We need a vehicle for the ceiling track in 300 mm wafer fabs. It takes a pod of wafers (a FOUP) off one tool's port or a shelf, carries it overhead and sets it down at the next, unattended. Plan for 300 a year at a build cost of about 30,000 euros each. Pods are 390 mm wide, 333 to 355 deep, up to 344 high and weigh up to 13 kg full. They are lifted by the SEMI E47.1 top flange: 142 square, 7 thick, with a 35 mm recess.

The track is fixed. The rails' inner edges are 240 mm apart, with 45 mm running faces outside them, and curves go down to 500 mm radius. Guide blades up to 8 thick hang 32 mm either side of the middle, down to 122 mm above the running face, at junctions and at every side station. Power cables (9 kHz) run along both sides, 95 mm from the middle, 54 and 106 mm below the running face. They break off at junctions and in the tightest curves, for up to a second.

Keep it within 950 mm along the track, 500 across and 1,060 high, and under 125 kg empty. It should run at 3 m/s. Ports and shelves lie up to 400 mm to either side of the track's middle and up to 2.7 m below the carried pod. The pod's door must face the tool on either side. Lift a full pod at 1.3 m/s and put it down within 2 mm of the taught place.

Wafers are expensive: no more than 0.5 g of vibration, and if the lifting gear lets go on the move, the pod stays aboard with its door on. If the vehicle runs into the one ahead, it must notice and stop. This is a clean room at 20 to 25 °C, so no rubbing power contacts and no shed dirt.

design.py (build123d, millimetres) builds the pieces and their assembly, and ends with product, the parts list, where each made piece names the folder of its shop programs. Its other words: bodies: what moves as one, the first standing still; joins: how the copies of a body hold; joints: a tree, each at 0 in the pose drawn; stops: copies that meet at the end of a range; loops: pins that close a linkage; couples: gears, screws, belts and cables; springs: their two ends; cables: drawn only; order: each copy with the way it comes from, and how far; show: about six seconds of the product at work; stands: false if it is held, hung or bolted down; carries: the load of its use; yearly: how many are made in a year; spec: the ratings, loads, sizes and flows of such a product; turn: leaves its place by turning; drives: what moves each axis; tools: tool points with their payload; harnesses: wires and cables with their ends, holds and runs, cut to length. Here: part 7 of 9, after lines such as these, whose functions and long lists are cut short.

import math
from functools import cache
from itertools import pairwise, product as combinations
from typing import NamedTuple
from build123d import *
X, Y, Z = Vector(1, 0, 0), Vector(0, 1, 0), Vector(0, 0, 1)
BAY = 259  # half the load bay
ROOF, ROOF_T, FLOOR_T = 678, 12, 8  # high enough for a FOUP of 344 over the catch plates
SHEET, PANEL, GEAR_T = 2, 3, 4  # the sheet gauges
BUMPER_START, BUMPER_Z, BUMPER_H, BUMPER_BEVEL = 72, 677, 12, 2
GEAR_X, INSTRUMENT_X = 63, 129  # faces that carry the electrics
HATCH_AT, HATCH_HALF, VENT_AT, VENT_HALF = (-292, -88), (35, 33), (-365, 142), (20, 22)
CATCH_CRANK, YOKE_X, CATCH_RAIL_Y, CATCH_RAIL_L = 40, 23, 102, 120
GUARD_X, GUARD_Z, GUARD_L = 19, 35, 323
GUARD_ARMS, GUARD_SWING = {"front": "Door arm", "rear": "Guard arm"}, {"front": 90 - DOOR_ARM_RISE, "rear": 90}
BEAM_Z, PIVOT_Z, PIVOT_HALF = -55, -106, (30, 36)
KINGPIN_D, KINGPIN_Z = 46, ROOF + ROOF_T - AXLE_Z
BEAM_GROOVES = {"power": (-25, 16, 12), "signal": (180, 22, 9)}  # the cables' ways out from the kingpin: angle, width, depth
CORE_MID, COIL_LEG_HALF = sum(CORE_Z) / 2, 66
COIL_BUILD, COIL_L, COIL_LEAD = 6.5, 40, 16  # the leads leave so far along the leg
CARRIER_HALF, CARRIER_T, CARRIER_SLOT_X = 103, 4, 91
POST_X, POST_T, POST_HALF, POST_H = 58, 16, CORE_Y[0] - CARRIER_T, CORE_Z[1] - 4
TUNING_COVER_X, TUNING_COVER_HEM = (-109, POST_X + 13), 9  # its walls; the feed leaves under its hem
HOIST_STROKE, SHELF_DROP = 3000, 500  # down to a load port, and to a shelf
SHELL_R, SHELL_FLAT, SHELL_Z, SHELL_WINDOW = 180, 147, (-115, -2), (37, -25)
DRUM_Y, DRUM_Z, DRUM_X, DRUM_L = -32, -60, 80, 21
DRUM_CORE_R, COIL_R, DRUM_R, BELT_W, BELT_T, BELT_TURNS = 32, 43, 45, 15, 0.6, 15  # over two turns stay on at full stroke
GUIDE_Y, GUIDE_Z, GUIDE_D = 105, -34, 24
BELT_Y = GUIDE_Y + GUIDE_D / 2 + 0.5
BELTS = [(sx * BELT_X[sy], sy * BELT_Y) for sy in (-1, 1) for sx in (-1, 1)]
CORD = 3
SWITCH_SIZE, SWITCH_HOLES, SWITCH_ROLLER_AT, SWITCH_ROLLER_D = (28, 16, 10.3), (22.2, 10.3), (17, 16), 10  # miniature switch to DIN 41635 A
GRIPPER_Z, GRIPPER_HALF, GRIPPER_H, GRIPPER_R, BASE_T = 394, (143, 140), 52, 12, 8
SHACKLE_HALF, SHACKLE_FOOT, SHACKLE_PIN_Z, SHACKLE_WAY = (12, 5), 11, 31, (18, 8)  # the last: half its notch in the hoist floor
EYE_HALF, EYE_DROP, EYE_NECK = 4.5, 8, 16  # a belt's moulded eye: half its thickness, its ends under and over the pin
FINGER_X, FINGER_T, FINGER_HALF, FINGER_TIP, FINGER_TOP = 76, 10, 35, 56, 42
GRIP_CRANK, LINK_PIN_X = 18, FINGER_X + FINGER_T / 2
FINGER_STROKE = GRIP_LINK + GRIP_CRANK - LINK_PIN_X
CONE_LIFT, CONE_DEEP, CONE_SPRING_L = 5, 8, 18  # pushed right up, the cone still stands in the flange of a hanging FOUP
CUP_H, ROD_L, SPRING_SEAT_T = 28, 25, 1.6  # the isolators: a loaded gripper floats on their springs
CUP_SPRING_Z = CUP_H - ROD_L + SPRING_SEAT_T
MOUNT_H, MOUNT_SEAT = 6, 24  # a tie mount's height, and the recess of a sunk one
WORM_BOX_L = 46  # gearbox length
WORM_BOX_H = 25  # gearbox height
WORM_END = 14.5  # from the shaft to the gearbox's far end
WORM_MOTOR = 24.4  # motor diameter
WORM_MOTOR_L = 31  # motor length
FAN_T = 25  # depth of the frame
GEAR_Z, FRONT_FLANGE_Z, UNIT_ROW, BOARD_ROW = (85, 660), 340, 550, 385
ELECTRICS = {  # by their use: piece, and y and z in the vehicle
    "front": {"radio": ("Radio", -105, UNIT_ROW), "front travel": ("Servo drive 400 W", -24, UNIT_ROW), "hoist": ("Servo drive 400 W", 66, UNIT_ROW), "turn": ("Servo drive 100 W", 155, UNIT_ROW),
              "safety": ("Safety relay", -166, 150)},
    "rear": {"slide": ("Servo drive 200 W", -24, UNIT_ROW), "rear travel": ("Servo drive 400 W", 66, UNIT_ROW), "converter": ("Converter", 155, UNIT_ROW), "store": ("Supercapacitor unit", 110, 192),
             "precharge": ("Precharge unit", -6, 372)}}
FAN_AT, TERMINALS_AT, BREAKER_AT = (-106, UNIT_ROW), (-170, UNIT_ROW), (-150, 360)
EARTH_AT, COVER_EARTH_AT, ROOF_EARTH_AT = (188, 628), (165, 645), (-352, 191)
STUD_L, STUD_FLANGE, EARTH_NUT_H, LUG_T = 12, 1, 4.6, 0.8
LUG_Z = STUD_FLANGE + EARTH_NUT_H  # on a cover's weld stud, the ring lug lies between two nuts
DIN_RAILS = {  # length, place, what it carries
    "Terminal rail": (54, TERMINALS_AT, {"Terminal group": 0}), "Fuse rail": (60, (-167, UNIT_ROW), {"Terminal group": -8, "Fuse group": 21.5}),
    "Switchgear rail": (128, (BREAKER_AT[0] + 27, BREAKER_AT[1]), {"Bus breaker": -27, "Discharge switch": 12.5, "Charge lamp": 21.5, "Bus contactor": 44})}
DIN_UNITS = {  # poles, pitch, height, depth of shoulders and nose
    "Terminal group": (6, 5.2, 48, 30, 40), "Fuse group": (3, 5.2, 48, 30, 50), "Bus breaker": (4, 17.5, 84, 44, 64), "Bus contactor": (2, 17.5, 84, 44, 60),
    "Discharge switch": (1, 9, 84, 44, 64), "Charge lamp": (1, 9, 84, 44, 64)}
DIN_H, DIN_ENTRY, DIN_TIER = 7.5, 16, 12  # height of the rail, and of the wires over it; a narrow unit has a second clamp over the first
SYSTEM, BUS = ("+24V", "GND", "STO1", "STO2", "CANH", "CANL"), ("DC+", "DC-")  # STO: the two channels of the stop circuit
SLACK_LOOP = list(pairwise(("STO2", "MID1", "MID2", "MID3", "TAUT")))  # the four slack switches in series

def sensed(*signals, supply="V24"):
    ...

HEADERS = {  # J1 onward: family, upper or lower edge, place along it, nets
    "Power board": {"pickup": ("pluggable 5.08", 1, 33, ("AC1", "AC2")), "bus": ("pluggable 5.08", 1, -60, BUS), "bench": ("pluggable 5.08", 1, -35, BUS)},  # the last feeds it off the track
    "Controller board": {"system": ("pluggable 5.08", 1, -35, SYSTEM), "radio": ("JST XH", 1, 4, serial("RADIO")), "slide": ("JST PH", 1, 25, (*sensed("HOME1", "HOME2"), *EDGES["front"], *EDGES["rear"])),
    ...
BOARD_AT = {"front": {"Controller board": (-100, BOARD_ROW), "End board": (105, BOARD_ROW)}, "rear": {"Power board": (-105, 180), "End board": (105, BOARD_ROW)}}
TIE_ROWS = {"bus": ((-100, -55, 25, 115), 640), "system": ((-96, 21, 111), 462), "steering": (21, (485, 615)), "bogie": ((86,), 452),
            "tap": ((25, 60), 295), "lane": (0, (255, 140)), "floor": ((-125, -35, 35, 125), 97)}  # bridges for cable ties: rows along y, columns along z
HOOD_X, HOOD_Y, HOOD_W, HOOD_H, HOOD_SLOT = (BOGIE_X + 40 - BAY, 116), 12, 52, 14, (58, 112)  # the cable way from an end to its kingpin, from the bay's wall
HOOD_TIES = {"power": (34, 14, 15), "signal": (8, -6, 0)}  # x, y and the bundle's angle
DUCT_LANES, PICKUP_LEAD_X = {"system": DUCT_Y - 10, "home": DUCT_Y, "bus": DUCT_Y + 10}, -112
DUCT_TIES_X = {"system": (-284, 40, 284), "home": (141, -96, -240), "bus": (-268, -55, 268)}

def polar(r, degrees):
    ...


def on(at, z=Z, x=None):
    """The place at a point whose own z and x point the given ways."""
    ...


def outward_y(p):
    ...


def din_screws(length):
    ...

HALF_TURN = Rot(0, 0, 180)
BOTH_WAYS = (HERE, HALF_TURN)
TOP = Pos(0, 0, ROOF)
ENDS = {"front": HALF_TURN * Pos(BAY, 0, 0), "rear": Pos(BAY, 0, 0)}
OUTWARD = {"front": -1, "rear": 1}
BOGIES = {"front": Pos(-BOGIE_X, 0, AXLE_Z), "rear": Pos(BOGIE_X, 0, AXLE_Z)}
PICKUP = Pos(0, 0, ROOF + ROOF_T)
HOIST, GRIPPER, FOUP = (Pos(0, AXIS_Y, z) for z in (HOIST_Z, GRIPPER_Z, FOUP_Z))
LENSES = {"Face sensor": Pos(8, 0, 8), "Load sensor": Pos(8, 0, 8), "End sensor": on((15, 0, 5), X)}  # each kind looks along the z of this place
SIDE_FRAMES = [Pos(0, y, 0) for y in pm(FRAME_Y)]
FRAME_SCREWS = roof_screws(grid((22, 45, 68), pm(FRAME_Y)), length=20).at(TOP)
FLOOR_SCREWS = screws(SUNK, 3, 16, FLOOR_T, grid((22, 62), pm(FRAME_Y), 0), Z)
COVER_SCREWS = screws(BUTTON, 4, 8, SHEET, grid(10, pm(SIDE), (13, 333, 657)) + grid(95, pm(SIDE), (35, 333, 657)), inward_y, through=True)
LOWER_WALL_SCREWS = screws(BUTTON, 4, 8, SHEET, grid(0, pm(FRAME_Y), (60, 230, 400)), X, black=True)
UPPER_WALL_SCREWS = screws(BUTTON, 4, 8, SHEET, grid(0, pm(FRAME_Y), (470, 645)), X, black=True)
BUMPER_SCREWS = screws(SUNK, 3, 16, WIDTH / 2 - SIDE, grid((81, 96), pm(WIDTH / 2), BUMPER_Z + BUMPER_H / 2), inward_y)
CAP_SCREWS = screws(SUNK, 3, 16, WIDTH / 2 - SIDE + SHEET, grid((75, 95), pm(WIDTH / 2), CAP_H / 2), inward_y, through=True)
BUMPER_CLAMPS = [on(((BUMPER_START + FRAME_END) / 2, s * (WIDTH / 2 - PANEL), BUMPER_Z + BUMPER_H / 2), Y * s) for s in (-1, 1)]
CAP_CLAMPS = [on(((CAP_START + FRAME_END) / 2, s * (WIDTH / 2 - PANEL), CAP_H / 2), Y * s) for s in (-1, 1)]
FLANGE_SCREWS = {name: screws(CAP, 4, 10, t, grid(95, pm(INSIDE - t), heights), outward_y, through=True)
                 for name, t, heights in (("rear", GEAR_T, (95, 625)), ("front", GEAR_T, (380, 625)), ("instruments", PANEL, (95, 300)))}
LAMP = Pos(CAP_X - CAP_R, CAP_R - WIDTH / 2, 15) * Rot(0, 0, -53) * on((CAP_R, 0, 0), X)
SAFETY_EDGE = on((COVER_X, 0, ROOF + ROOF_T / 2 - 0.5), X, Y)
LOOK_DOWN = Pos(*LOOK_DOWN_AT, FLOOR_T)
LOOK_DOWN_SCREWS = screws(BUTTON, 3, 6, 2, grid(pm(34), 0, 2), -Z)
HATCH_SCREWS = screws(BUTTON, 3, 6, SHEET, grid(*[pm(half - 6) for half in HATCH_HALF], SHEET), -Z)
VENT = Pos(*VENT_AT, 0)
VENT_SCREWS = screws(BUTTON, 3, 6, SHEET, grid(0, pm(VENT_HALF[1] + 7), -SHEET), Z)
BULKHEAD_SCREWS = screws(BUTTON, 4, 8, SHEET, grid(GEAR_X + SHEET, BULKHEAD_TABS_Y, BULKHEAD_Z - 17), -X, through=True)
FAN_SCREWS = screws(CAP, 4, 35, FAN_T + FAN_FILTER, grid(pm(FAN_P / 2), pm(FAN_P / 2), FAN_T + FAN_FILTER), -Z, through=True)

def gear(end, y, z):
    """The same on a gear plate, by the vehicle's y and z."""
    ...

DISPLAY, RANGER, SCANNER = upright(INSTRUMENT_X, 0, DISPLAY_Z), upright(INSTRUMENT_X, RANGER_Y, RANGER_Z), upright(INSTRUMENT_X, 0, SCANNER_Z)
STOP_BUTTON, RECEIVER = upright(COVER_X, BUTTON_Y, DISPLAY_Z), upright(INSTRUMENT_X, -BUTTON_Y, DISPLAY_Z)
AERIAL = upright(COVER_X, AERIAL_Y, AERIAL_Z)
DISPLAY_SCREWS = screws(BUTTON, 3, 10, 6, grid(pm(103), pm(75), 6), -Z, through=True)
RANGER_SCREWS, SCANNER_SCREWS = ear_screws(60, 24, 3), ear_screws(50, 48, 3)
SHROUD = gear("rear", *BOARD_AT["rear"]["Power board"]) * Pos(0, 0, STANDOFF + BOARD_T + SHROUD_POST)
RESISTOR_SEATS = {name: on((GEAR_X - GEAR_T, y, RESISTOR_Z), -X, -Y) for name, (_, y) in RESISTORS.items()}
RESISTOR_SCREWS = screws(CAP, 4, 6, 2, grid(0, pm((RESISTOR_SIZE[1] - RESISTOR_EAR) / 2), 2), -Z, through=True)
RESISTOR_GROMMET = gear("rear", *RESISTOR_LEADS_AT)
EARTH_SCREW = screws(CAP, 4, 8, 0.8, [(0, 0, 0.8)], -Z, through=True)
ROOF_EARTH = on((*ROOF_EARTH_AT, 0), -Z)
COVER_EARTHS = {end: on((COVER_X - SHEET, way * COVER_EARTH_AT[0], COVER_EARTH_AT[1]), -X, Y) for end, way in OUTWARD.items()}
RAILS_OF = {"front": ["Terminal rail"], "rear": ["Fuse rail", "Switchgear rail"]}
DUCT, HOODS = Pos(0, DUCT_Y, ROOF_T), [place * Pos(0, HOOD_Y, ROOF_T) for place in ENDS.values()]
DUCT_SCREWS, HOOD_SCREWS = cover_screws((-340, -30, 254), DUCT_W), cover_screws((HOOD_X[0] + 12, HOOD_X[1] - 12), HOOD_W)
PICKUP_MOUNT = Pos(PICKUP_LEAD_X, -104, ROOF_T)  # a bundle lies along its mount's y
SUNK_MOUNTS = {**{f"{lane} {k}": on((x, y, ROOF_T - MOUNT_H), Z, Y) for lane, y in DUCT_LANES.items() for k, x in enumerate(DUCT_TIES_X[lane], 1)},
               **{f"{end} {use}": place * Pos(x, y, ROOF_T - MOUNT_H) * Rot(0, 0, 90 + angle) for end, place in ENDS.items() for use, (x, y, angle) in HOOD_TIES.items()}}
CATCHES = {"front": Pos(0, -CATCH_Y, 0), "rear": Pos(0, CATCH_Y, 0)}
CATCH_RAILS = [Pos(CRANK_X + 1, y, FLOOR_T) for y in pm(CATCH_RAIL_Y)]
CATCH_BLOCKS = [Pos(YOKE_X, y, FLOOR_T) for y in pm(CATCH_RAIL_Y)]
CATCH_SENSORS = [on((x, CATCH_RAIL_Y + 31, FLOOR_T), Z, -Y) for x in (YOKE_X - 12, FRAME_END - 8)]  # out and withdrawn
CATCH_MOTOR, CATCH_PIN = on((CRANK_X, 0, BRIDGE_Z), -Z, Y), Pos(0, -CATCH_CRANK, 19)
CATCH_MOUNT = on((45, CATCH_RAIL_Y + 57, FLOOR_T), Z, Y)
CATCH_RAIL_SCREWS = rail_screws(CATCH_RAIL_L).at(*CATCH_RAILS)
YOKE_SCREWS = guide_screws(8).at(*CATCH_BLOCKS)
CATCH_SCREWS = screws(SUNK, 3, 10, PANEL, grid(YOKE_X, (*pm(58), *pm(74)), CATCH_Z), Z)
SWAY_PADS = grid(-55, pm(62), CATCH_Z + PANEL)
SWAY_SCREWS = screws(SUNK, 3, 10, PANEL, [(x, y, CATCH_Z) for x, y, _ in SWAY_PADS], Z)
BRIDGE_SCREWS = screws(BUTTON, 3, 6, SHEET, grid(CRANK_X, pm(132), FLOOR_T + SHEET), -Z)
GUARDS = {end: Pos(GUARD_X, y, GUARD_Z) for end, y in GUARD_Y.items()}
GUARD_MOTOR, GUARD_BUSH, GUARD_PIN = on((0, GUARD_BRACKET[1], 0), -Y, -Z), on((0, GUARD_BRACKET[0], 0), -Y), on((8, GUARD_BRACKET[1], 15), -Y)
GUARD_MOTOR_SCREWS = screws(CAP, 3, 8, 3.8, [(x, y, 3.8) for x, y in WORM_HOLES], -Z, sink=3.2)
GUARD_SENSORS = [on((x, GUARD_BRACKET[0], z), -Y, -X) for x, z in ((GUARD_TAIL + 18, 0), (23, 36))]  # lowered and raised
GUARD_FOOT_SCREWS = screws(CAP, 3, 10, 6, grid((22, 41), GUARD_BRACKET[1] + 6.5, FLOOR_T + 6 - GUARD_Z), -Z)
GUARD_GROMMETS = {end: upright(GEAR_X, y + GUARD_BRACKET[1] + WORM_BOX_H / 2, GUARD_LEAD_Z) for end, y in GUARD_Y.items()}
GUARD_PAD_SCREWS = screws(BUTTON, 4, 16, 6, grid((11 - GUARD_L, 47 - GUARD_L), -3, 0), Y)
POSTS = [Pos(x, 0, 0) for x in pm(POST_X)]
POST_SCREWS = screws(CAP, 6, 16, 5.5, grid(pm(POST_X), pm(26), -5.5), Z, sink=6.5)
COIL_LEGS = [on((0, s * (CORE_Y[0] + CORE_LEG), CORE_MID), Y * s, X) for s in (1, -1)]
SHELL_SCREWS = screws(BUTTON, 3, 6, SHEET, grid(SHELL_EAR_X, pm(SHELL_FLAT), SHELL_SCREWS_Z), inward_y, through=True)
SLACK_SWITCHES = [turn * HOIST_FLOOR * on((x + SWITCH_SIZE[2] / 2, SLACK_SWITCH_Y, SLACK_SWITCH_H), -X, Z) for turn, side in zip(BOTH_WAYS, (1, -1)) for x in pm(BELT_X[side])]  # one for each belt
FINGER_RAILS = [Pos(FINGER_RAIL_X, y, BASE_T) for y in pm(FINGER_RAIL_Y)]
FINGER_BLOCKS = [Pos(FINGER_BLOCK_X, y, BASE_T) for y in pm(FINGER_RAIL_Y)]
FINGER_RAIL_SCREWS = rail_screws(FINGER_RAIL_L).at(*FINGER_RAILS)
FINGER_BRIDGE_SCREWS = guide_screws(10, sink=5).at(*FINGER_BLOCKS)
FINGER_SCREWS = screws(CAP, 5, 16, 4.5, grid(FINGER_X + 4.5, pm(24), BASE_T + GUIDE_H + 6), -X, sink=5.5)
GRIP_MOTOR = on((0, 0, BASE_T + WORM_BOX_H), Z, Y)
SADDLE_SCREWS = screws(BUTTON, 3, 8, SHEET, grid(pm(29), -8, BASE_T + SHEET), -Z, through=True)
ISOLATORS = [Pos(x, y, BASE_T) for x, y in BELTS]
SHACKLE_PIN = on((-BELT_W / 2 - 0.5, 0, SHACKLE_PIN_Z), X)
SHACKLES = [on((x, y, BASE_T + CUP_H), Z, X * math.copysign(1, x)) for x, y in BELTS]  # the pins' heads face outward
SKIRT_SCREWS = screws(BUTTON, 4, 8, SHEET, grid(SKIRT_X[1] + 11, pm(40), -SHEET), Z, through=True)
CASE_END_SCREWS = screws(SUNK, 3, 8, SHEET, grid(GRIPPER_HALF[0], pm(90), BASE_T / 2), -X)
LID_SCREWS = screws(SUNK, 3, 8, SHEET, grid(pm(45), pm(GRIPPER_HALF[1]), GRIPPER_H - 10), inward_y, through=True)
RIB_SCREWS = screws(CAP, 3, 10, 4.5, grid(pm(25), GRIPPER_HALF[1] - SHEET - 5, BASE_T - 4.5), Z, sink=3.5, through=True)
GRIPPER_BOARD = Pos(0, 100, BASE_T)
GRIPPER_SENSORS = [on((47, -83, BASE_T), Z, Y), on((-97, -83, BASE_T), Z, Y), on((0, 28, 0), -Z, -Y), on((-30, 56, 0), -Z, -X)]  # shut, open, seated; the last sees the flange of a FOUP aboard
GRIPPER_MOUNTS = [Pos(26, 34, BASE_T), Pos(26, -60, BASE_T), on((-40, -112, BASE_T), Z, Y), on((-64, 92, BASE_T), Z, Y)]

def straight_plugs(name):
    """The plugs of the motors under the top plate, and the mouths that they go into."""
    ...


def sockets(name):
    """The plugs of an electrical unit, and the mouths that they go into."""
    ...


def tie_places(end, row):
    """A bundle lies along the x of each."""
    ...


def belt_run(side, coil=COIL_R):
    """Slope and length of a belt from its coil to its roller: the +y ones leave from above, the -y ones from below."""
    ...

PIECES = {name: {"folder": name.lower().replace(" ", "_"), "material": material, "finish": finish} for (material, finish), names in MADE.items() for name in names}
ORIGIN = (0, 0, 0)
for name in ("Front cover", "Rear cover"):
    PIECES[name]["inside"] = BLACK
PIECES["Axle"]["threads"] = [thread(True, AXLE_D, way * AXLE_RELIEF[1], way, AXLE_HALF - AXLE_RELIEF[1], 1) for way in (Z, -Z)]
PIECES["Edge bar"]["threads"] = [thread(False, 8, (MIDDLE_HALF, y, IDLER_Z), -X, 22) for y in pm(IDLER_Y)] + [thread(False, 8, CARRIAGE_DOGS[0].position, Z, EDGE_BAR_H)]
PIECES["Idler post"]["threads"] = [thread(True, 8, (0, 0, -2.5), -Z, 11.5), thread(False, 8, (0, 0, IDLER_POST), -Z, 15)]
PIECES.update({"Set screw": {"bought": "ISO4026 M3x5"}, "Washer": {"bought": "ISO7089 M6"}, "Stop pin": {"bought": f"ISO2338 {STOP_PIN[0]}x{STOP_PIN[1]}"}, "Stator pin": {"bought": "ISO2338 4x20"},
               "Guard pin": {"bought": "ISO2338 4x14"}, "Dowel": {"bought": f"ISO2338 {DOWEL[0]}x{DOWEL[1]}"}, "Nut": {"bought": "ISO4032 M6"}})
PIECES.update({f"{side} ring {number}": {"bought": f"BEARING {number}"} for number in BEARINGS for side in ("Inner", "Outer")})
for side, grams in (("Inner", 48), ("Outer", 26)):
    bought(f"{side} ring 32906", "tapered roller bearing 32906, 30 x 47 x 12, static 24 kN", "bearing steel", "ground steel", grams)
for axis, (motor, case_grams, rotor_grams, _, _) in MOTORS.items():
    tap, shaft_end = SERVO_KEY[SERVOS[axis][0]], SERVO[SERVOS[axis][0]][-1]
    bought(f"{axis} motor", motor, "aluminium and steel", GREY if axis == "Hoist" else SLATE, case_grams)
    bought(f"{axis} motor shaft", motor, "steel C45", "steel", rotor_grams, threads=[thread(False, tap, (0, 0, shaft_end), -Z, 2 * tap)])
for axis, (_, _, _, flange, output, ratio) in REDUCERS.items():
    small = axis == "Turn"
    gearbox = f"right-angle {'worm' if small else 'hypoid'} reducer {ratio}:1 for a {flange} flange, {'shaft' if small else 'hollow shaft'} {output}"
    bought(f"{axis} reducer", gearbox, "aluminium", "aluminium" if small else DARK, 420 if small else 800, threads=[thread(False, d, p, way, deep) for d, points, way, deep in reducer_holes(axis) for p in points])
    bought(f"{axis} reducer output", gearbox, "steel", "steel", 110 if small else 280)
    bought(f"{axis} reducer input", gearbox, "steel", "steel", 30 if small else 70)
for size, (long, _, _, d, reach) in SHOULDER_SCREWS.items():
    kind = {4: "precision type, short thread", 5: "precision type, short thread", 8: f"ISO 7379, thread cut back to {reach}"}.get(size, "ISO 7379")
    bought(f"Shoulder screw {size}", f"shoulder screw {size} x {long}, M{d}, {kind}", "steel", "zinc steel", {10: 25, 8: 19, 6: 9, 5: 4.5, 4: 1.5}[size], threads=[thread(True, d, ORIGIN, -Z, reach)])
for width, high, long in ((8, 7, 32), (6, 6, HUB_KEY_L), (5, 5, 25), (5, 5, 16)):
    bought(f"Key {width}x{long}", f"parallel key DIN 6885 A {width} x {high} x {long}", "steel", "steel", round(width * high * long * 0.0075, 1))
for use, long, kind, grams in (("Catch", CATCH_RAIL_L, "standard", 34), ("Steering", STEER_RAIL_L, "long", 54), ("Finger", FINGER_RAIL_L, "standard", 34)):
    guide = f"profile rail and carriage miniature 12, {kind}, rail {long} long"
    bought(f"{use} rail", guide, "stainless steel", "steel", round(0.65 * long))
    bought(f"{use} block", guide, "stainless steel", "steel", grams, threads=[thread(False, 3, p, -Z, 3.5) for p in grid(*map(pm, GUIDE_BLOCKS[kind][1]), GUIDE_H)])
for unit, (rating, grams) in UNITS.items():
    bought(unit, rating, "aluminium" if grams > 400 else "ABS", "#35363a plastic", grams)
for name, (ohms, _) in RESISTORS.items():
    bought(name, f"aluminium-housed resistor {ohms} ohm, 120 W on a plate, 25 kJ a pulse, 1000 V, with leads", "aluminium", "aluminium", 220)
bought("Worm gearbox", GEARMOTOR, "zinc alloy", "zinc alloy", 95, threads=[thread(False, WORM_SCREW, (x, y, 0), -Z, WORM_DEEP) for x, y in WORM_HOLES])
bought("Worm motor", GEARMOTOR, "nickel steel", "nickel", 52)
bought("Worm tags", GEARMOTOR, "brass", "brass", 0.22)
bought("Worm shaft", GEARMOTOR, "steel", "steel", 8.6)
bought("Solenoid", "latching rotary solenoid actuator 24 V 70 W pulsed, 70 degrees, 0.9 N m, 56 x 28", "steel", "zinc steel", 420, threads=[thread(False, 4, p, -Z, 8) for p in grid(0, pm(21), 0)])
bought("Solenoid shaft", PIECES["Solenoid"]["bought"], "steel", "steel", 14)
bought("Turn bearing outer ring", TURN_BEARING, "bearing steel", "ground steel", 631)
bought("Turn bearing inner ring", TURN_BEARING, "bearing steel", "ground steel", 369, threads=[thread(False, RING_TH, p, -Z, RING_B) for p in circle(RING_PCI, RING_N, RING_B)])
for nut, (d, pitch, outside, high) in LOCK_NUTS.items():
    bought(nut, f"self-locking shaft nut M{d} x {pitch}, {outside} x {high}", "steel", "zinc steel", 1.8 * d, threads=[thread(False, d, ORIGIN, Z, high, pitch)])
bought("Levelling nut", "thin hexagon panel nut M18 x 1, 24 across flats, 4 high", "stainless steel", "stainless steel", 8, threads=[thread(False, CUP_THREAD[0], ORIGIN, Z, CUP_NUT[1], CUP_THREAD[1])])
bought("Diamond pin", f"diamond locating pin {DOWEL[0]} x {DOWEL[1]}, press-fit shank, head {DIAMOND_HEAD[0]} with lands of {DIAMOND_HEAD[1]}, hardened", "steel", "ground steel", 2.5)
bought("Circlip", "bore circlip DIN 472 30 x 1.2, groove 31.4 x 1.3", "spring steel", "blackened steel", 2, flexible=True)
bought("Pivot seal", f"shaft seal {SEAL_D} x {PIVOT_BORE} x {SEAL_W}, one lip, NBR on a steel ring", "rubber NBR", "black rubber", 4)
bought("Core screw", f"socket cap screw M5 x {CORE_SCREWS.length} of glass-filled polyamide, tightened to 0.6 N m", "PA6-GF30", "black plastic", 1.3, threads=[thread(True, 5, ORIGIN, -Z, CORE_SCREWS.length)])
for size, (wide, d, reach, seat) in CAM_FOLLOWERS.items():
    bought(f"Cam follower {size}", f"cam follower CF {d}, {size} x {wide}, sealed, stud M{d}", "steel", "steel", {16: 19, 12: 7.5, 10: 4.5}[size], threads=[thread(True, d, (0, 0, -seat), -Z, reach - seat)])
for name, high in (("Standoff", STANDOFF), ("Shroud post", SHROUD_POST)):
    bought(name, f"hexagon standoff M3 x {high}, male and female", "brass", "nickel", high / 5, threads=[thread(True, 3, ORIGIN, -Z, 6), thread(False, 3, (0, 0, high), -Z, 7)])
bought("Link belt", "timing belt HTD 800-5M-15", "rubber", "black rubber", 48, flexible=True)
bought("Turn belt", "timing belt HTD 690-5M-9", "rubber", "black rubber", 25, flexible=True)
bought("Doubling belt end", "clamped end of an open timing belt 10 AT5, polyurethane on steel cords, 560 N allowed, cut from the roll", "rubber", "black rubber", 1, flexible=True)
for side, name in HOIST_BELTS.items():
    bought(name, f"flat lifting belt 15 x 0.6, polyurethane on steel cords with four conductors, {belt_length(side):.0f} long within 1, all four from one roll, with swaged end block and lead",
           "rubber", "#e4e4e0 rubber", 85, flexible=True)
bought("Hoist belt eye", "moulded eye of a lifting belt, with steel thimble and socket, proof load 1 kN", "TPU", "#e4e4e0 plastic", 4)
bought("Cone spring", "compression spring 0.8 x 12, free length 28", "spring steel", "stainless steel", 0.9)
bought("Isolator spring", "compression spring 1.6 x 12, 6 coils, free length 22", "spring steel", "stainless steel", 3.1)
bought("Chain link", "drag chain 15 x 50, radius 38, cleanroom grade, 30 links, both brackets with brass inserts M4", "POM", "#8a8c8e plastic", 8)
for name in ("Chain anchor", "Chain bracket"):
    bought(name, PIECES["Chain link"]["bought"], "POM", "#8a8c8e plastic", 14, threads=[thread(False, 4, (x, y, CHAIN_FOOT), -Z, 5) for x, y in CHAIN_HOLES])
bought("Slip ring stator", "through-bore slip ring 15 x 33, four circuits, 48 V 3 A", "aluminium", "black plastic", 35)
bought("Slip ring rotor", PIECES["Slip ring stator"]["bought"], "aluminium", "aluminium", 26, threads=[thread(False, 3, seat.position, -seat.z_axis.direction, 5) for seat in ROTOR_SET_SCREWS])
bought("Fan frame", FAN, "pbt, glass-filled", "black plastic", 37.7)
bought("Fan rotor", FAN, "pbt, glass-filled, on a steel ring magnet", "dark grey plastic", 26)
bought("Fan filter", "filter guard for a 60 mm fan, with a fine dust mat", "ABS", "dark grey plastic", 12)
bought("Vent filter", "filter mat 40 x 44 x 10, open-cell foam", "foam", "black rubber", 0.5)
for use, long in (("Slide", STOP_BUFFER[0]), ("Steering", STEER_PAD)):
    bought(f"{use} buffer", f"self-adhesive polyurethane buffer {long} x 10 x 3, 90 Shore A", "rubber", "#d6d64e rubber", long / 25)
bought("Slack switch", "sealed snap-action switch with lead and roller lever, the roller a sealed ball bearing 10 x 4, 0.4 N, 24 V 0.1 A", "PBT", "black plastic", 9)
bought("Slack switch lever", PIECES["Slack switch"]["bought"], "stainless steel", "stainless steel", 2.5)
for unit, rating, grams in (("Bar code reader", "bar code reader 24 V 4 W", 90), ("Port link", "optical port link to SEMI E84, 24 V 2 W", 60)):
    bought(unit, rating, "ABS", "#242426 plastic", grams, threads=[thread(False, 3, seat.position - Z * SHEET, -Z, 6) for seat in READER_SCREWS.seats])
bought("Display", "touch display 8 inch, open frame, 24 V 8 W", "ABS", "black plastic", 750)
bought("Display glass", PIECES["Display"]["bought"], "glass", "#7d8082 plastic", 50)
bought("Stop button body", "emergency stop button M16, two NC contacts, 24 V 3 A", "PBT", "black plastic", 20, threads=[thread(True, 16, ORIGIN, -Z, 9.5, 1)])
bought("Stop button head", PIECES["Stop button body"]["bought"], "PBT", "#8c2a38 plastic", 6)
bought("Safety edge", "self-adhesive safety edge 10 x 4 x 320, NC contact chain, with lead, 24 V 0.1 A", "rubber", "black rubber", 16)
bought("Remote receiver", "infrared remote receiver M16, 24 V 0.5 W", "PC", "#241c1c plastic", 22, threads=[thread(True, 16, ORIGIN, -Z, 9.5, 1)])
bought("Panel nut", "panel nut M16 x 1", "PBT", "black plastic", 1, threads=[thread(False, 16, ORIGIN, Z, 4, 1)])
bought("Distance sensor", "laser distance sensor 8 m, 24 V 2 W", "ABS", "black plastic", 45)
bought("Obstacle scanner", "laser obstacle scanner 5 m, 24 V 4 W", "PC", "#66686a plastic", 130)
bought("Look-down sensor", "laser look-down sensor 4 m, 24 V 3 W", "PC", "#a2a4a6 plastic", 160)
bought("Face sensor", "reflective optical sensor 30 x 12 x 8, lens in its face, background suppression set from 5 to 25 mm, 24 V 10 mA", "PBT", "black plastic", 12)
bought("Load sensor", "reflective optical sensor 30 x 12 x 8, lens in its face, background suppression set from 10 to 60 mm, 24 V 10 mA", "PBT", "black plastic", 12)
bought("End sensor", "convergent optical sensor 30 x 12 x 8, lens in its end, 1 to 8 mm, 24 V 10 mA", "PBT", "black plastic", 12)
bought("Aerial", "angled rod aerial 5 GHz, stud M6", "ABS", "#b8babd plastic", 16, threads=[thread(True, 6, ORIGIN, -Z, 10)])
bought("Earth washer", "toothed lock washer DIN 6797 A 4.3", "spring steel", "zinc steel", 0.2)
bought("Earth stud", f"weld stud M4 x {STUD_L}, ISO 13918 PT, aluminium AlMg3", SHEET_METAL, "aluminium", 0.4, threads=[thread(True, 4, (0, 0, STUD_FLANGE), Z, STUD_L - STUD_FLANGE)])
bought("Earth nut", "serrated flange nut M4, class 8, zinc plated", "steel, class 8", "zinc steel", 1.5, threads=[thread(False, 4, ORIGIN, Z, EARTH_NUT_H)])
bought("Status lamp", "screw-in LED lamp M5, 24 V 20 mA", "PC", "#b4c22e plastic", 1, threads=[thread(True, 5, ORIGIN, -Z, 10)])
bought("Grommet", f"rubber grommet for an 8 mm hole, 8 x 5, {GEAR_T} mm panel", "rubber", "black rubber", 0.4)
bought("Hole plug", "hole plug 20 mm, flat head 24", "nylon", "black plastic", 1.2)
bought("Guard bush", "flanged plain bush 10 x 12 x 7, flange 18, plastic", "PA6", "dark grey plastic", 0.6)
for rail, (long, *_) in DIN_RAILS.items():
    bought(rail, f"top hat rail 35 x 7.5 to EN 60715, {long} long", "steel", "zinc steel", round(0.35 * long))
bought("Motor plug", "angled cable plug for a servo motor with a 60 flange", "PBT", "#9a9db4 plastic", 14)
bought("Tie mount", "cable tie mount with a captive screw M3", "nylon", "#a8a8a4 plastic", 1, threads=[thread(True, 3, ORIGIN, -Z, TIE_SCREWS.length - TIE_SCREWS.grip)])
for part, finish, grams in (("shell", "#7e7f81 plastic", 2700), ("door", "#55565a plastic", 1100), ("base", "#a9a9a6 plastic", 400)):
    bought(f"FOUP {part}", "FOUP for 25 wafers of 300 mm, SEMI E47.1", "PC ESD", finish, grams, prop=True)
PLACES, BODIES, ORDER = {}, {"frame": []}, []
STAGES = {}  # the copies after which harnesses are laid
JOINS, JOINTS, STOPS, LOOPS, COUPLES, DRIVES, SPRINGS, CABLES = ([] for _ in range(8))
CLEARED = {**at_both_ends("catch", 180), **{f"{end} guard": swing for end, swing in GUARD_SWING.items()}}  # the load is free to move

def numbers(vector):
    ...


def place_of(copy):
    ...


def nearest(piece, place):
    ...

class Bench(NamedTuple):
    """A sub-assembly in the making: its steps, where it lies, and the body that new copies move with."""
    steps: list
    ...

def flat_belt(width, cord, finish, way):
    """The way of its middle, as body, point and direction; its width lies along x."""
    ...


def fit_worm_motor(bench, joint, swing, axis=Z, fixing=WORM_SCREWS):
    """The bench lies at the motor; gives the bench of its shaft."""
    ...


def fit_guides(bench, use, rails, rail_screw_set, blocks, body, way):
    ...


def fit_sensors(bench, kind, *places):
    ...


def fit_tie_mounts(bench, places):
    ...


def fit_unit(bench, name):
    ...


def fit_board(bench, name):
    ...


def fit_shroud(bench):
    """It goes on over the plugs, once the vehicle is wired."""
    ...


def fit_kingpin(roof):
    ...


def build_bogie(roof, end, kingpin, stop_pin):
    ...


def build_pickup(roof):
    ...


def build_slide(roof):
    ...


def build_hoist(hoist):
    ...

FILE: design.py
def hang_belts(hoist, gripper):
    """Each belt leaves its coil on a tangent, and drops from a roller."""
    r = BELT_Y - GUIDE_Y
    for x, y in BELTS:
        side = math.copysign(1, y)
        lean, _ = belt_run(side)
        run, normal = Vector(0, *polar(1, lean)), Vector(0, *polar(1, lean + 90))
        crown = [((x, side * GUIDE_Y, GUIDE_Z + r), -Y)] if side < 0 else []
        wrap = [(Vector(x, side * GUIDE_Y, GUIDE_Z) + normal * side * r, run), *crown, ((x, y, GUIDE_Z), -Z)]
        flat_belt(BELT_W, CORD, PIECES["Hoist belt"]["finish"], [
            ["winch", hoist.point(*Vector(x, DRUM_Y, DRUM_Z) + normal * COIL_R), numbers(run)], *[[hoist.body, hoist.point(*p), numbers(v)] for p, v in wrap],
            [gripper.body, gripper.point(x, y, BASE_T + CUP_H + SHACKLE_PIN_Z + EYE_NECK), numbers(-Z)]])


def build_gripper(vehicle):
    hoist = vehicle.at(HOIST, "turn")
    gripper = vehicle.aside(GRIPPER, hoist.joint("hoist", "slide", Pos(0, 0, SHELL_Z[0]), -Z, (0, HOIST_STROKE), after=CLEARED).body)
    hang_belts(hoist, gripper)
    base = gripper.put("Gripper base")
    fit_sensors(gripper, "End", *GRIPPER_SENSORS[:2])
    fit_sensors(gripper, "Face", GRIPPER_SENSORS[2])
    fit_sensors(gripper, "Load", GRIPPER_SENSORS[3])
    fingers = []
    for end, side in zip(("rear", "front"), BOTH_WAYS):
        half = gripper.at(side)
        finger = half.joint(f"{end} finger", "slide", FINGER_BLOCKS[0], X, (0, FINGER_STROKE)).at(FINGER_BLOCKS[0].inverse())
        fit_guides(half, "Finger", FINGER_RAILS, FINGER_RAIL_SCREWS, FINGER_BLOCKS, finger.body, -X)
        finger.put("Finger bridge")
        finger.screw(FINGER_BRIDGE_SCREWS)
        finger.put("Finger", -Z)
        finger.screw(FINGER_SCREWS)
        fingers.append(finger)
    fit_tie_mounts(gripper, GRIPPER_MOUNTS)
    saddle = gripper.aside()
    saddle.put("Motor saddle")
    crank = fit_worm_motor(saddle.at(GRIP_MOTOR), "grip", 90)
    crank.put("Grip crank")
    crank.put("Set screw", travel=20, place=on((7.5, 0, FINGER_TOP - BASE_T - WORM_BOX_H + 3), X))
    gripper.fit(saddle)
    gripper.screw(SADDLE_SCREWS)
    for finger in fingers:
        pin, lean = Pos(0, -GRIP_CRANK, FINGER_TOP), Rot(0, 0, math.degrees(math.atan2(GRIP_CRANK, LINK_PIN_X)))
        link = finger.at(body="grip").joint(finger.body.replace("finger", "link"), "hinge", pin * lean)
        link.put("Grip link")
        finger.at(body="grip").put("Shoulder screw 4", place=pin)
        finger.put("Shoulder screw 4", place=Pos(LINK_PIN_X, 0, FINGER_TOP))
        LOOPS.append({"between": [link.body, finger.body], "at": finger.point(LINK_PIN_X, 0, FINGER_TOP + 2), "axis": numbers(Z)})
    for place, seat in zip(ISOLATORS, SHACKLES):
        isolator = gripper.aside(place)
        isolator.put("Isolator cup")
        isolator.put("Levelling nut", -Z, 20)
        isolator.put("Isolator spring", -Z, place=Pos(0, 0, CUP_SPRING_Z))
        isolator.put("Spring seat", -Z, place=Pos(0, 0, CUP_H - ROD_L))
        shackle = isolator.at(place.inverse() * seat)
        shackle.put("Belt shackle")
        shackle.put("Shoulder screw 6", place=on(ORIGIN, -Z))
        gripper.fit(isolator)
    fit_board(gripper.at(GRIPPER_BOARD), "Gripper board")
    STAGES["gripper"] = gripper.last
    cone = gripper.joint("cone", "slide", travel=(0, CONE_LIFT))
    SPRINGS.append({"copy": gripper.put("Cone spring", -Z, place=Pos(0, 0, -CONE_SPRING_L)), "from": [gripper.body, gripper.point()], "to": ["cone", gripper.point(0, 0, -CONE_SPRING_L)]})
    tip, stem = cone.put("Centring cone", -Z), gripper.put("Shoulder screw 8", place=on(ORIGIN, -Z))
    STOPS.extend([{"joint": "cone", "at": 0, "between": [tip, stem]}, {"joint": "cone", "at": CONE_LIFT, "between": [tip, base]}])
    for side in BOTH_WAYS:
        gripper.put("Finger guard", -Z, 70, side)
        gripper.put("Gripper end", X, place=side)
        gripper.put("Lid rib", place=side)
    gripper.screw(*[s.at(*BOTH_WAYS) for s in (SKIRT_SCREWS, CASE_END_SCREWS, RIB_SCREWS)])
    lid = gripper.put("Gripper lid", travel=70)
    gripper.screw(LID_SCREWS)
    JOINS.extend([buffer, lid, "glue"] for buffer in gripper.many("Dock buffer", [Pos(x, y, GRIPPER_H) for x, y in BELTS], 20))
    vehicle.fit(gripper, -Z)
    for seat in SHACKLES:  # once it hangs, the gripper is levelled by its cups, and their nuts are locked
        shackle = vehicle.at(GRIPPER * seat, gripper.body)
        shackle.put("Hoist belt eye", travel=8, place=Pos(0, 0, SHACKLE_PIN_Z))
        vehicle.detour(outward_y(tuple(seat.position)) * 40)
        shackle.put("Shoulder screw 5", travel=26, place=SHACKLE_PIN)
    for side in BOTH_WAYS:
        hoist.put("Hoist shell", X, 150, side)
    hoist.screw(SHELL_SCREWS.at(*BOTH_WAYS))
    foup = vehicle.at(FOUP, gripper.body).joint("load", "slide", axis=-Z, travel=(0, SHELF_DROP), comes_out=True, holds_by="load", after={**CLEARED, "grip": 90})
    opened = {copy: finger.way(X * FINGER_STROKE) for finger in fingers for copy in BODIES[finger.body]}  # the crank and links open them
    foup.step([foup.lay(f"FOUP {part}") for part in ("shell", "door", "base")], -Z, 80, aside=opened)


def build_catch(floor, end):
    plate = floor.joint(f"{end} catch plate", "slide", CATCH_BLOCKS[0], X, (0, 2 * CATCH_CRANK)).aside(CATCH_BLOCKS[0].inverse())
    fit_guides(floor, "Catch", CATCH_RAILS, CATCH_RAIL_SCREWS, CATCH_BLOCKS, plate.body, -X)
    fit_sensors(floor, "End", *CATCH_SENSORS)
    fit_tie_mounts(floor, [CATCH_MOUNT])
    plate.put("Catch inlay", travel=20, glue=plate.put("Catch plate"))
    plate.put("Catch yoke")
    plate.many("Sway pad", [Pos(p) for p in SWAY_PADS], 20)
    plate.screw(CATCH_SCREWS, SWAY_SCREWS)
    floor.fit(plate)
    floor.at(body=plate.body).screw(YOKE_SCREWS)
    bridge = floor.aside()
    bridge.put("Catch bridge")
    crank = fit_worm_motor(bridge.at(CATCH_MOTOR), f"{end} catch", 180)
    crank.put("Catch crank")
    crank.put("Set screw", travel=10, place=on((7.5, 0, 6.5), X))
    crank.put("Cam follower 10", place=CATCH_PIN)
    LOOPS.append({"between": [plate.body, crank.body], "type": "slot", "at": crank.point(0, -CATCH_CRANK, 21), "axis": numbers(Z), "along": floor.way(Y)})
    floor.fit(bridge)
    floor.screw(BRIDGE_SCREWS)


def build_instruments(frame):
    panel = frame.aside()
    panel.put("Instrument panel")
    for place, pieces in ((DISPLAY, ("Display", "Display glass")), (RECEIVER, ("Remote receiver",)), (RANGER, ("Distance sensor",)), (SCANNER, ("Obstacle scanner",))):
        panel.at(place).step([panel.lay(piece, place) for piece in pieces], Z, 60)
    panel.put("Panel nut", -Z, 50, RECEIVER * Pos(0, 0, -PANEL - 4))
    panel.screw(DISPLAY_SCREWS.at(DISPLAY), RANGER_SCREWS.at(RANGER), SCANNER_SCREWS.at(SCANNER))
    frame.fit(panel, X)
    frame.screw(FLANGE_SCREWS["instruments"])

def build_gear_plate(frame, end):
    plate = frame.aside()
    sheet = plate.put(f"{end.title()} gear plate")
    plate.put("Grommet", travel=10, place=GUARD_GROMMETS[end], snap=sheet)
    for name, y, z in ELECTRICS[end].values():
        fit_unit(plate.at(gear(end, y, z)), name)
    for name in RAILS_OF[end]:
        length, at, units = DIN_RAILS[name]
        bench = plate.at(gear(end, *at))
        rail = bench.put(name)
        bench.screw(din_screws(length))
        for unit, x in units.items():
            bench.put(unit, place=Pos(x, 0, DIN_H), snap=rail)
    for name, at in BOARD_AT[end].items():
        fit_board(plate.at(gear(end, *at)), name)
    plate.put("Earth washer", place=gear(end, *EARTH_AT))
    plate.screw(EARTH_SCREW.at(gear(end, *EARTH_AT)))
    if end == "rear":
        fan = plate.at(gear(end, *FAN_AT) * HALF_TURN)
        fan.step([fan.lay("Fan frame"), fan.joint("fan", "hinge").lay("Fan rotor")], Z, 60)
        fan.put("Fan filter", place=Pos(0, 0, FAN_T))
        fan.screw(FAN_SCREWS)
        plate.put("Grommet", travel=10, place=RESISTOR_GROMMET, snap=sheet)
        for name, seat in RESISTOR_SEATS.items():
            plate.put(name, place=seat)
            plate.screw(RESISTOR_SCREWS.at(seat))
        plate.put("Bulkhead", X, 100)
        plate.screw(BULKHEAD_SCREWS)
        STAGES["gear plate"] = plate.last
    frame.fit(plate, Z, ROOF - GEAR_Z[0])
    frame.screw(FLANGE_SCREWS[end])


def build_guard(floor, end):
    guard = floor.aside()
    bracket = guard.put("Guard bracket")
    guard.put("Guard bush", place=GUARD_BUSH, press=bracket)
    pin = guard.put("Guard pin", place=GUARD_PIN, press=bracket)
    arm = guard.at(body=fit_worm_motor(guard.at(GUARD_MOTOR), f"{end} guard", GUARD_SWING[end], -Z, GUARD_MOTOR_SCREWS).body)
    lever = arm.put(GUARD_ARMS[end], -Y, 20, Rot(0, 90 - GUARD_SWING[end], 0))
    arm.put("Set screw", travel=8, place=on((0, 0, -7.5), -Z))
    STOPS.extend({"joint": arm.body, "at": at, "between": [lever, stop]} for at, stop in ((0, bracket), (GUARD_SWING[end], pin)))
    fit_sensors(guard, "End", *GUARD_SENSORS)
    floor.fit(guard)
    floor.screw(GUARD_FOOT_SCREWS)
    return floor.at(body=arm.body)


def build_end(vehicle, end):
    frame, title = vehicle.aside(), end.title()
    frame.put(f"{title} floor")
    arm = build_guard(frame.at(GUARDS[end]), end)
    build_catch(frame.at(CATCHES[end]), end)
    if end == "front":
        frame.put("Look-down sensor", place=LOOK_DOWN)
        frame.screw(LOOK_DOWN_SCREWS.at(LOOK_DOWN))
    frame.many("Side frame", SIDE_FRAMES, 120)
    frame.screw(FLOOR_SCREWS)
    if end == "front":
        build_instruments(frame)
    build_gear_plate(frame, end)
    frame.put(f"{title} wall", -X, GUARD_L)
    frame.screw(LOWER_WALL_SCREWS)
    frame.put("Upper wall", Z, 280)
    frame.screw(UPPER_WALL_SCREWS)
    if end == "rear":
        arm.put("Guard pad", Y, 20)
        arm.screw(GUARD_PAD_SCREWS)
    vehicle.fit(frame)
    vehicle.detour(-Z * (MOUNT_H + 2), X * 400)
    vehicle.screw(FRAME_SCREWS)


def close_end(vehicle, end):
    cover = vehicle.aside()
    cover.put("Earth stud", travel=20, place=COVER_EARTHS[end], weld=cover.put(f"{end.title()} cover"))
    for z in (STUD_FLANGE, LUG_Z + LUG_T):
        cover.put("Earth nut", travel=20, place=COVER_EARTHS[end] * Pos(0, 0, z))
    if end == "front":
        cover.put("Aerial", travel=20, place=AERIAL)
        cover.put("Nut", -Z, 20, AERIAL * Pos(0, 0, -SHEET - 5.2))
        cover.step([cover.lay(f"Stop button {part}", STOP_BUTTON) for part in ("body", "head")], X, 40)
        cover.put("Panel nut", -Z, 40, STOP_BUTTON * Pos(0, 0, -SHEET - 4))
    vehicle.fit(cover, X, 160)
    vehicle.screw(COVER_SCREWS)
    vehicle.put("Top bumper", X, 100, Pos(0, 0, BUMPER_Z))
    vehicle.many("Bumper clamp", BUMPER_CLAMPS, 10)
    vehicle.screw(BUMPER_SCREWS)
    vehicle.put(f"{end.title()} cap", X, 100)
    vehicle.many("Cap clamp", CAP_CLAMPS, 10)
    vehicle.screw(CAP_SCREWS)
    if end == "rear":
        vehicle.put("Status lamp", travel=20, place=LAMP)


def build_vehicle():
    vehicle = Bench([])
    roof = vehicle.at(TOP)
    plate = roof.put("Top plate")
    for place in ENDS.values():
        vehicle.put("Safety edge", travel=20, place=place * SAFETY_EDGE, glue=plate)
    grille = roof.put("Vent grille", -Z, place=VENT)
    roof.screw(VENT_SCREWS.at(VENT))
    roof.put("Vent filter", travel=20, place=VENT, glue=grille)
    roof.put("Earth washer", place=ROOF_EARTH)
    roof.screw(EARTH_SCREW.at(ROOF_EARTH))
    kingpins = {end: fit_kingpin(vehicle.at(place)) for end, place in BOGIES.items()}
    vehicle.at(PICKUP).many("Pickup post", POSTS, 60)
    vehicle.screw(POST_SCREWS.at(PICKUP))
    build_slide(roof)
    build_pickup(vehicle.at(PICKUP))
    build_hoist(vehicle.at(HOIST, "turn"))
    build_gripper(vehicle)
    for end in ENDS:
        build_end(vehicle.at(ENDS[end]), end)
    fit_tie_mounts(roof, [PICKUP_MOUNT, *SUNK_MOUNTS.values()])
    roof.put("Hatch", place=Pos(*HATCH_AT, ROOF_T))
    roof.screw(HATCH_SCREWS.at(Pos(*HATCH_AT, ROOF_T)))
    for end in ENDS:
        build_bogie(vehicle.at(BOGIES[end]), end, *kingpins[end])
    STAGES["bogies"] = vehicle.last
    roof.put("Cable duct", travel=25, place=DUCT)
    roof.screw(DUCT_SCREWS.at(DUCT))
    for hood in map(roof.at, HOODS):
        hood.put("Cable hood", travel=25)
        hood.screw(HOOD_SCREWS)
        hood.detour(Z * 25, X * 200)
    fit_shroud(vehicle.at(ENDS["rear"] * SHROUD))
    for end in ENDS:
        close_end(vehicle.at(ENDS[end]), end)
    ORDER.extend(vehicle.steps)


build_vehicle()


# ======== Wiring: each harness is a tree of runs between its ends and holds

HARNESSES = []
CUT_LENGTHS = {  # the free lengths of each harness, in the order of its runs
    "Coil leads 1": (78,),
    "Coil leads 2": (78,),
    "Breaker feed": (61,),
    "Store": (55, 55, 55, 47, 39, 40, 51, 39, 110),
    "Precharge": (100,),
    "Bus": (125, 85, 47, 146, 213, 323, 148, 23, 24, 85, 95, 110, 135, 132, 34, 48, 68, 95, 95, 51, 70, 60, 70, 60, 34, 98, 158, 68, 60, 60, 34, 150),
    "Trunk": (158, 324, 244, 158, 95, 60),
    "Front system": (115, 47, 75, 62, 70, 62, 62, 80),
    "Front retention": (100, 75, 58, 35, 54, 120, 65, 95, 63, 95, 60, 110, 110, 42, 120, 115, 95, 80),
    "Front steering": (75, 75, 80, 135, 156, 235, 95, 85, 85, 85, 80, 125),
    "Front travel motor": (280, 138, 80, 143, 95),
    "Rear system": (70, 125, 85, 160, 100, 115, 95, 62, 62, 70),
    "Rear retention": (55, 75, 100, 37, 54, 120, 65, 95, 65, 95, 55, 95, 140, 42, 140, 105, 80, 150),
    "Rear steering": (75, 75, 90, 135, 158, 235, 95, 85, 85, 85, 80, 125, 95, 90),
    "Rear travel motor": (280, 148, 115, 158, 120),
    "Safety relay": (145,),
    "Stop button": (135,),
    "Panel": (53, 105, 70, 47, 140, 80, 70, 110, 145),
    "Radio": (60,),
    "Aerial lead": (110,),
    "Slide motor": (93, 104),
    "Slide encoder": (93, 108),
    "Roof sensors": (93, 145, 168, 163, 144, 183, 140, 105, 85, 150, 138, 260, 237),
    "Chain": (273, 85, 130, 125, 105, 672, 125, 145, 82, 675, 160, 190, 176, 415, 37, 88, 116, 155, 94, 140, 124, 173, 108, 150, 102, 135, 85, 58, 65, 90, 90, 95),
    "Slip ring": (130,),
    "Top sensor": (125, 150),
    "Slack switch": (88,),
    "Drum leads": (24,),
    "Belt tail": (60, 82),
    "Gripper": (52, 100, 100, 70, 45, 45, 89, 41, 39),
}
COLOURS = {"DC+": "red", "STORE+": "red", "DUMP": "violet", "DC-": "black", "PE": "green-yellow", "SUPPLY": "brown", "+24V": "brown", "V24": "brown", "GND": "blue", "STO1": "yellow", "STO2": "orange", "CANH": "white", "CANL": "green"}
SERVO_LINES = ("motor", "encoder")
CHAIN_CABLE, CHAIN_CORES = "screened PTFE robot cable", {"Hoist": 0.2, "Turn": 0.14}  # thin-walled, for the drag chain's bend; the sections of the motors' cores
IN_DUCT, AT_LAST = {"in": "Cable duct-1"}, {"after": STAGES["bogies"]}
SIGNAL_COLOURS = ("black", "white", "grey", "violet", "pink", "green")


def over_plate(end, y, z, out=0):
    return ENDS[end] * gear(end, y, z) * Pos(0, 0, out)


class Harness:
    def __init__(self, name, after=STAGES["bogies"]):
        self.ends, self.holds, self.runs, self.wires, self.cables, self.nets, self.lengths = {}, {}, [], [], [], {}, iter(CUT_LENGTHS.get(name, ()))
        HARNESSES.append({"name": name, "after": after, "ends": self.ends, "holds": self.holds, "runs": self.runs, "wires": self.wires, "cables": self.cables})

    def end(self, key, copy, by, place, nets=(), **words):
        """The place lies in the copy's frame: the wires leave along its z, and its pins, which carry the nets, lie along its x."""
        mouth, self.nets[key] = Bench([], place_of(copy) * place), nets
        self.ends[key] = {"on": copy, "by": by, "at": mouth.point(), "out": mouth.way(Z), "row": mouth.way(X), **words}
        return key

    def pads(self, key, copy, reference, nets, **words):
        self.ends[key], self.nets[key] = {"board": copy, "ref": reference, **words}, nets
        return key

    def header(self, board, use, end="rear", **words):
        return self.pads(f"{board} {use}".lower(), nearest(board, ENDS[end]), f"J{list(HEADERS[board]).index(use) + 1}", HEADERS[board][use][-1], **words)

    def socket(self, end, unit, use, nets=(), **words):
        name, y, z = ELECTRICS[end][unit]
        return self.end(f"{unit} {use}", nearest(name, over_plate(end, y, z)), *sockets(name)[use], nets, **words)

    def clamps(self, end, name, side, nets, first=1, **words):
        """The poles of a unit on a rail, from the one numbered first, or the two tiers of a narrow one."""
        poles, pitch, h, *_ = DIN_UNITS[name]
        place = on(((first - 1 + (len(nets) - poles) / 2) * pitch, side * h / 2, DIN_ENTRY), Y * side, X)
        if poles == 1:
            place, pitch = on((0, side * h / 2, DIN_ENTRY + DIN_TIER / 2), Y * side, Z), DIN_TIER
        return self.end(f"{end} {name} {'top' if side > 0 else 'foot'} {first}".lower(), nearest(name, ENDS[end]), "ferrule", place, nets, pitch=pitch, **words)

    def lead(self, key, piece, near, place, nets, **words):
        return self.end(key, nearest(piece, near), "lead", place, nets, **words)

    def sensor(self, signal, near, supply="V24"):
        kind = min(LENSES, key=lambda piece: (place_of(nearest(piece, near)).position - near.position).length)
        return self.lead(f"{signal.lower()} sensor", kind, near, on((-15, 0, 4), -X), sensed(signal, supply=supply))

    def worm_motor(self, use, near):
        tags = on((WORM_END - WORM_BOX_L - WORM_MOTOR_L - 8, 0, -WORM_BOX_H / 2), -X)
        return self.end(f"{use.lower()} motor", nearest("Worm tags", near), "solder", tags, (f"{use}_A", f"{use}_B"), pitch=round(0.66 * WORM_MOTOR, 1))

    def slack_switch(self, k, plug, skip=0):
        """Its lead, to a plug at the hoist board."""
        switch = self.lead(f"switch {k + 1}", "Slack switch", HOIST * SLACK_SWITCHES[k], on((-6, -SWITCH_SIZE[1] / 2, SWITCH_SIZE[2] / 2), -Y), SLACK_LOOP[k])
        self.cable(plug, switch, "0.14 cable", 0.01, skip=skip, d=2.8)
        return switch

    def hold(self, key, place, **words):
        """The bundle lies along the place's x."""
        self.holds[key] = {**words, "at": numbers(place.position), "along": numbers(place.x_axis.direction)}
        return key

    def ties(self, end, row, d, **words):
        place = Pos(0, 0, -GEAR_T - d / 2 - 0.3 if row == "back" else d / 2 + 0.3)
        return [self.hold(f"{end} {row} {k}", ENDS[end] * bridge * place, tie=f"{end.title()} gear plate-1", **words) for k, bridge in enumerate(tie_places(end, row), 1)]

    def mount(self, key, place, d):
        return self.hold(key, place * on((0, 0, MOUNT_H + d / 2), Z, Y), tie=nearest("Tie mount", place))

    def duct(self, lane, d):
        return [self.mount(f"duct {k}", TOP * SUNK_MOUNTS[f"{lane} {k}"], d) for k in range(1, len(DUCT_TIES_X[lane]) + 1)]

    def run(self, *way, **words):
        """Ends and holds by their names, and places that the fitter leads it through."""
        via = []
        for stop in way[:-1]:
            via += [stop, next(self.lengths, 0)] if isinstance(stop, str) else [numbers(stop.position)]
        self.runs.append({"via": [*via, way[-1]], **words})

    def pins(self, a, b, nets, skip=0):
        """Net, both pins and colour of the nets given, or of all at the second end; skip passes over pins of the first."""
        nets = nets or self.nets[b]
        return [(net, str(self.nets[a].index(net, skip) + 1), str(self.nets[b].index(net) + 1), COLOURS.get(net, SIGNAL_COLOURS[k % 6])) for k, net in enumerate(nets)]

    def wire(self, a, b, size, amps, nets=None, skip=0):
        self.wires.extend([net, f"{a}.{p}", f"{b}.{q}", f"{size} {colour}", amps * (net != "PE")] for net, p, q, colour in self.pins(a, b, nets, skip))

    def cable(self, a, b, kind, amps, nets=None, skip=0, **words):
        cores = [[*core, amps * (core[0] != "PE")] for core in self.pins(a, b, nets, skip)]
        self.cables.append({"kind": f"{len(cores)}x{kind}" if cores else kind, "from": a, "to": b, **({"cores": cores} if cores else {}), **words})

    def servo_lead(self, end, axis, use, **words):
        """A cable that is plugged at the drive and at the motor; gives these ends."""
        (nets, kind, amps), plug = servo_line(axis, use), straight_plugs(axis)[SERVO_LINES.index(use)]
        ends = self.socket(end, axis.lower(), use, nets, fitted_in_place=True, **words), self.end(f"{axis.lower()} {use} plug", f"{axis} motor-1", *plug, nets)
        self.cable(*ends, kind, amps, nets[:4])
        if nets[4:]:
            self.cable(*ends, "0.14 robot cable", 0.3, nets[4:])  # the brake has its own, for the chain's tight bend
        return ends


def over_edge(end, y):
    return over_plate(end, y, (GEAR_Z[1] + ROOF) / 2 - 3)


def duct_mouth(end, lane):
    return Pos(OUTWARD[end] * (BAY + GEAR_X + 10), DUCT_LANES[lane], ROOF + ROOF_T / 2)


def hood_mouth(end, y):
    return ENDS[end] * TOP * Pos(sum(HOOD_SLOT) / 2, y, ROOF_T / 2)


def up_the_kingpin(end, use):
    """From the hood into the kingpin's foot, up its own side of the bore, and out along its groove."""
    y, (angle, _, deep) = math.copysign(5, OUTWARD[end] * HOOD_TIES[use][1]), BEAM_GROOVES[use]
    way = [(OUTWARD[end] * 38, y, KINGPIN_Z + 7), (0, y, KINGPIN_Z + 45), (0, y, PIVOT_Z + 16), (*polar(24, angle), BEAM_Z + deep - 7)]
    return [BOGIES[end] * Pos(p) for p in way]


def wire_pickup():
    for k, (leg, net) in enumerate(zip(COIL_LEGS[::-1], ("AC1", "AC2")), 1):
        h = Harness(f"Coil leads {k}", STAGES["pickup"])
        coil = h.lead("coil", "Pickup coil", PICKUP * leg, on((-COIL_LEG_HALF - COIL_BUILD, 0, COIL_LEAD), -X), (net, "MID"), pitch=3.8)
        pads = h.pads("board", "Tuning board-1", f"J{k}", (net, "MID"))
        h.run(coil, PICKUP * Pos(-CARRIER_SLOT_X, math.copysign(POST_HALF + CARRIER_T / 2, leg.position.Y), CORE_MID), pads)
        h.wire(coil, pads, "6 mm2 PTFE", 17.6)


def wire_bus():
    """Pickup and power board, and the store, each through two poles of the breaker; converter; contactor and precharge; the drives of each end in a chain. One earth wire ties them to gear plates, top plate and covers."""
    h = Harness("Breaker feed")
    board, breaker = h.header("Power board", "bus", keyed="coding pin at 1"), h.clamps("rear", "Bus breaker", -1, BUS[::-1])
    h.run(board, breaker)
    h.wire(board, breaker, "1.5 mm2", 5)

    h = Harness("Precharge")
    h.run(contactor := h.clamps("rear", "Bus contactor", -1, BUS), limiter := h.socket("rear", "precharge", "in", BUS, keyed="coding pin at 1"))
    h.wire(contactor, limiter, "1 mm2", 5)

    h = Harness("Bus")
    duct, riser = h.duct("bus", 7.4), h.ties("rear", "lead", 4.4) + h.ties("rear", "riser", 9.8)
    rows, fork = {end: h.ties(end, "bus", 8) for end in ENDS}, h.hold("fork", over_plate("rear", -78, TIE_ROWS["bus"][1], 5))
    tuner, board = h.pads("tuning board", "Tuning board-1", "J3", ("AC2", "AC1"), after=STAGES["pickup"]), h.header("Power board", "pickup", keyed="no coding pin")
    fed, breaker = (h.clamps("rear", "Bus breaker", 1, BUS[::-1], first) for first in (1, 3))
    closed, opened = h.clamps("rear", "Bus contactor", 1, BUS), h.socket("rear", "precharge", "out", BUS, keyed="coding pins at 1 and 2")
    h.run(tuner, PICKUP * Pos(TUNING_COVER_X[0] + 10, -25, 5), PICKUP * Pos(TUNING_COVER_X[0], -POST_HALF, 4), h.mount("roof", TOP * PICKUP_MOUNT, 5), Pos(PICKUP_LEAD_X + 12, DUCT_LANES["bus"] + 9, ROOF + ROOF_T + 5), duct[1], cover="sleeve")
    h.run(rows["front"][1], rows["front"][0], duct_mouth("front", "bus"), duct[0])
    h.run(*duct, **IN_DUCT)
    h.run(duct[-1], duct_mouth("rear", "bus"), rows["rear"][0], fork, *rows["rear"][1:])
    h.run(board, *riser[:2], over_plate("rear", -67, FAN_AT[1], 14), riser[2], fork)
    h.run(fed, breaker, closed, riser[1])
    h.run(opened, riser[1])
    front, hoist, turn, slide, rear, converter = (h.socket(end, unit, "bus", (*BUS, "PE")) for end in ENDS for unit, (name, *_) in ELECTRICS[end].items() if name.startswith(("Servo", "Converter")))
    earths = [h.end(f"{end} earth", nearest("Earth washer", over_plate(end, *EARTH_AT)), "ring M4", on(ORIGIN, -X * OUTWARD[end], Z), ("PE",)) for end in ENDS]
    covers = [h.end(f"{end} cover", nearest("Earth stud", ENDS[end]), "ring M4", on((0, 0, LUG_Z), -X * OUTWARD[end], Z), ("PE",)) for end in ENDS]
    roof = h.end("top plate", nearest("Earth washer", TOP * ROOF_EARTH), "ring M4", on(ORIGIN, -X, Z), ("PE",))
    h.run(rows["front"][1], front, rows["front"][2], hoist, rows["front"][3], turn, earths[0], roof, covers[0])
    h.run(slide, rows["rear"][2], rear)
    h.run(rows["rear"][3], converter, earths[1], covers[1])
    h.wire(tuner, board, "1 mm2", 4.5)
    for a, b in pairwise((fed, breaker, closed)):
        h.wire(a, b, "1 mm2", 5)
    for a, b in ((opened, front), (front, hoist), (hoist, turn), (opened, rear), (rear, slide), (closed, converter)):
        h.wire(a, b, "1 mm2", 3, BUS)
    for a, b in pairwise((covers[1], earths[1], converter, slide, rear, front, hoist, turn, earths[0], roof, covers[0])):
        h.wire(a, b, "1 mm2", 0, ("PE",))
